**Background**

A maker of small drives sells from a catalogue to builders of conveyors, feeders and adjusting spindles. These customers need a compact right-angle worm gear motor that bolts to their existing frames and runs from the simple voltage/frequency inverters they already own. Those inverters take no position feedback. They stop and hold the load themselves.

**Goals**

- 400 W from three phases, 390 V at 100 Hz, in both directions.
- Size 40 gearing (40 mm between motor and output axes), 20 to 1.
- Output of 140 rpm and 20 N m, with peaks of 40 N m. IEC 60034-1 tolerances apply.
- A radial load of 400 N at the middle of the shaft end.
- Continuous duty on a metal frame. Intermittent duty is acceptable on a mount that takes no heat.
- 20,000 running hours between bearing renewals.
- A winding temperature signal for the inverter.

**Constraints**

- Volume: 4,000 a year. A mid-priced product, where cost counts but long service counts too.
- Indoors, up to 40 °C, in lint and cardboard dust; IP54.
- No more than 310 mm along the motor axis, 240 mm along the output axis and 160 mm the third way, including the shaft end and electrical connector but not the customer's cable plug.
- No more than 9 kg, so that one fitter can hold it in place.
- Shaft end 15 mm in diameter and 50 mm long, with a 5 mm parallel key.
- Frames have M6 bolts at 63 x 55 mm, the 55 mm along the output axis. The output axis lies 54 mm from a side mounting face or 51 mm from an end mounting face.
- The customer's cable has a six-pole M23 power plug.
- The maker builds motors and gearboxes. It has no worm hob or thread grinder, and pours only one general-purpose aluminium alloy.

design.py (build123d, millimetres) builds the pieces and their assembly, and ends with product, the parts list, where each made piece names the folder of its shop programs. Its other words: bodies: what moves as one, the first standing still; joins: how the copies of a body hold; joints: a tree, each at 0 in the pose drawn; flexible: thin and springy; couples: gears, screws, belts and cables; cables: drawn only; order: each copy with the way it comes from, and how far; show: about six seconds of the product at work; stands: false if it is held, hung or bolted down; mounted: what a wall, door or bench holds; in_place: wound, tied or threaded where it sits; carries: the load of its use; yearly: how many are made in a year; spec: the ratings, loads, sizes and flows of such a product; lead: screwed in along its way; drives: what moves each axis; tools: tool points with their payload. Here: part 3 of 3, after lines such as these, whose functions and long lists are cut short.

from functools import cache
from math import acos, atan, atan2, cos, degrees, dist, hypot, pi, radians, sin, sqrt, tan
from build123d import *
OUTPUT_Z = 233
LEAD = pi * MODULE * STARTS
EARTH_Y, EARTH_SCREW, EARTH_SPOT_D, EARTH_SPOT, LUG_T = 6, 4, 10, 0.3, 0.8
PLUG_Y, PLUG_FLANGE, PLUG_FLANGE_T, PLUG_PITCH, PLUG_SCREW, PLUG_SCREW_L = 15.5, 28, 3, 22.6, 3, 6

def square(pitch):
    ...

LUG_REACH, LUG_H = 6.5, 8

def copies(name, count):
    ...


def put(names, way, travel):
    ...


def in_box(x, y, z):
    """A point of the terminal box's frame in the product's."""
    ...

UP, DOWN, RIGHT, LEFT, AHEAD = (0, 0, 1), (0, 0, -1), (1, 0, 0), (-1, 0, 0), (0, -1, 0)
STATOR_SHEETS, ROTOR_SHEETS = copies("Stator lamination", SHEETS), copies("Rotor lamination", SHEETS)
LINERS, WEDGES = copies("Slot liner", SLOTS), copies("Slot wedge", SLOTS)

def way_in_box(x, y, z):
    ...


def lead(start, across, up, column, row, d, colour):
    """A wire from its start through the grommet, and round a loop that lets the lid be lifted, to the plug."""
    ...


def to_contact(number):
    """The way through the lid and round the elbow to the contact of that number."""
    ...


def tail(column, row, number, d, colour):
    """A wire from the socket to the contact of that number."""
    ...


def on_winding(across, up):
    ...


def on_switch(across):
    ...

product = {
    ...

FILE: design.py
    # Supply: an outside inverter, three phases, 0 to 390 V, 0 to 100 Hz, 1.23 A rated and 2.5 A peak; it stops the motor, and trips on overload and short circuit.
    # Thermal switch: contacts 1 and 2 to the inverter's 24 V, 10 mA trip input, by 0.25 mm2 leads (white).
    # Protective earth: contact 3 straight to the lug on the shell, by a 0.75 mm2 lead (green and yellow).
    # Winding in star: U, V and W on contacts 4, 5 and 6, by 0.5 mm2 leads (black, blue, red).
    # The five leads from the stator end in the plug; five tails of the same colours run on from the socket to the contacts.
    "cables": [
        lead(on_switch(-1), -1, -2, -1, 1, 1.2, "white"), tail(-1, 1, 2, 1.2, "white"),
        lead(on_switch(1), 1, -2, 1, 1, 1.2, "white"), tail(1, 1, 1, 1.2, "white"),
        {"d": 1.9, "finish": "green plastic", "through": [
            ["frame", in_box(0, EARTH_Y + LUG_REACH, LUG_H - EARTH_SPOT), LEFT],
            ["frame", in_box(-1.5, 6.5, 14.2), DOWN],
            ["frame", in_box(-10, -6, 14.2), way_in_box(-1, 0, 0)],
            ["frame", in_box(-20, 3, 14.2), UP],
            ["frame", in_box(-11, 11.2, 14.2), way_in_box(1, 0, 0)],
            *to_contact(3)]},
        lead(on_winding(-2.1, 0.3), -2.1, 0.3, -1, -1, 1.7, "black"), tail(-1, -1, 4, 1.7, "black"),
        lead(on_winding(0, 1.8), 0, 1.8, 0, -1, 1.7, "blue"), tail(0, -1, 5, 1.7, "blue"),
        lead(on_winding(2.1, 0.3), 2.1, 0.3, 1, -1, 1.7, "red"), tail(1, -1, 6, 1.7, "red"),
    ],
    "order": [
        {"group": "stator", "steps": [
            {"put": STATOR_SHEETS[:1]},
            *[put(sheet, UP, 10) for sheet in STATOR_SHEETS[1:]],
            put(LINERS, UP, 90),
            put(WEDGES, UP, 90),                # the inserter draws wedges and coils in together
            {"put": ["Stator winding-1"], "in_place": "wound"},
            put("Thermal switch-1", DOWN, 10)]},        # then the stator is flash-tested, dipped in resin and baked
        {"group": "rotor", "steps": [
            {"put": ROTOR_SHEETS[:1]},
            *[put(sheet, UP, 10) for sheet in ROTOR_SHEETS[1:]],
            put("Rotor cage-1", UP, 90),        # it is cast through the stack, not pushed in
            put("Motor shaft-1", UP, 135),      # then the rotor is balanced on its journals to G 6.3, at the rims of both end rings
            put(["Bearing 6201 inner ring-1", "Bearing 6201 outer ring-1"], DOWN, 20)]},
        {"group": "drive end", "steps": [
            {"put": ["Front shield-1"]},
            put("Shield pin-1", RIGHT, 10),
            put(["Bearing 6304 inner ring-1", "Bearing 6304 outer ring-1"], DOWN, 25),
            put("Bore shim-1", DOWN, 10),       # this pack and the next are the thickest behind which the ring still snaps in
            put("Bore retaining ring-1", DOWN, 10),
            put("@rotor", DOWN, 110),
            put("Shaft shim-1", UP, 35),
            put("Shaft retaining ring-1", UP, 35),
            put("Input lip seal-1", UP, 35),
            put("Worm-1", UP, 20),              # the press holds worm and shaft by their cross holes, which lines these up
            put("Worm pin-1", AHEAD, 25)]},
        {"group": "rear end", "steps": [{"put": ["Rear shield-1"]}, put("Shield pin-2", RIGHT, 10), put("Wave spring-1", UP, 20)]},
        {"group": "wheel set", "steps": [
            {"put": ["Output shaft-1"]},
            put("Wheel key-1", AHEAD, 10),
            put("Worm wheel-1", LEFT, 50),
            put("Spacer-1", LEFT, 25),
            put(["Bearing 6004 inner ring-2", "Bearing 6004 outer ring-2"], LEFT, 20),
            put(["Bearing 6004 inner ring-1", "Bearing 6004 outer ring-1"], RIGHT, 85)]},
        {"group": "shaft cover", "steps": [{"put": ["Side cover-1"]}, put("Cover O-ring-1", LEFT, 10)]},
        # The blind side's pack is picked from the measured depths of cover, housing and wheel set, to centre the wheel under the worm within 0.05.
        {"group": "blind cover", "steps": [{"put": ["Side cover-2"]}, put("Cover O-ring-2", RIGHT, 10), put("Shim-2", RIGHT, 25)]},
        {"group": "gearbox", "steps": [
            {"put": ["Gear housing-1"]},
            put("Needle bearing-1", DOWN, 90),  # packed with polyglycol grease
            put("@blind cover", LEFT, 25),
            put(copies("Cover screw", 8)[4:], LEFT, 20),
            put("@wheel set", RIGHT, 70),
            put("Shim-1", RIGHT, 70),           # picked from the bearing's height over the joint face, to leave 0.03 to 0.08 of end play
            put("@shaft cover", RIGHT, 90),
            put(copies("Cover screw", 4), RIGHT, 20),
            put("Lip seal-1", RIGHT, 70),
            put("Blanking cap-1", LEFT, 15)]},
        {"group": "lid", "steps": [
            {"put": ["Lid-1"]},
            put("Receptacle O-ring-1", LEFT, 10),
            put(["Receptacle-1", "Receptacle insert-1", *copies("Contact", 6)], LEFT, 10),      # with its tails and the earth lead crimped in beforehand
            # The elbow swivels aside for the driver; it is drawn rigid, so the screws slide in under it
            *[{"put": [screw], "path": [[-PLUG_SCREW_L - 1, 0, 0], [0, -x, 0]]} for screw, (x, y) in zip(copies("Receptacle screw", 4), square(PLUG_PITCH))],
            put("Lid socket-1", RIGHT, 15),
            put(copies("Socket screw", 2), RIGHT, 15),
            put("Winding plug-1", DOWN, 15)]},  # on the loop of its leads, with the lid held before the box
        {"put": ["Motor shell-1"]},
        put("@stator", UP, 145),                # the shell is heated to 180 C for this; the leads lie coiled inside the rear head
        put("Grommet-1", LEFT, 15),             # the leads are fed through it from the open rear end, and their contacts latched into the plug
        # Liquid silicone sealant goes on both joints of the shell and under the heads of the tie screws.
        put("@drive end", UP, 170),
        put("@rear end", DOWN, 25),
        put(copies("Tie screw", 4), DOWN, 180),
        put("Saddle gasket-1", LEFT, 20),
        put("Terminal box-1", LEFT, 20),
        put("Earth lug-1", LEFT, 25),
        put(copies("Lock washer", 3), LEFT, 25),
        put(copies("Box screw", 2), LEFT, 30),
        put("Earth screw-1", LEFT, 30),
        put("Lid gasket-1", LEFT, 10),
        put("@lid", LEFT, 15),
        put(copies("Lid screw", 4), LEFT, 20),
        put("Flange O-ring-1", UP, 85),
        # The dry gearbox goes down over the worm, which winds into mesh and enters the needle bearing.
        {**put("@gearbox", UP, 85), "lead": LEAD, "at": [0, 0, OUTPUT_Z]},
        put(copies("Flange washer", 2), UP, 100),
        put(copies("Flange screw", 2), UP, 120),
        # Lying shaft up, the unit is leak-tested through the plug's hole and takes 80 ml of polyglycol oil of grade 460, which isn't drawn
        put("Oil plug ring-1", RIGHT, 15),
        put("Oil plug-1", RIGHT, 20),
        put("Output key-1", AHEAD, 10),
        put(["Rating label-1", "Warning label-1"], LEFT, 20),
    ],
    "show": [{"move": {"output": 360}, "seconds": 3.5, "steady": True}, {"move": {"output": 180}, "seconds": 2.5}],
    "carries": [{"on": ["Output shaft-1"], "newtons": 400}],
    "stands": False,
    "mounted": ["Gear housing-1"],
    "spec": {"grams": 7700, "volts": 390, "watts": 400, "ip": 54, "loads": [{"joint": "output", "newton_metres": 20}]},
}
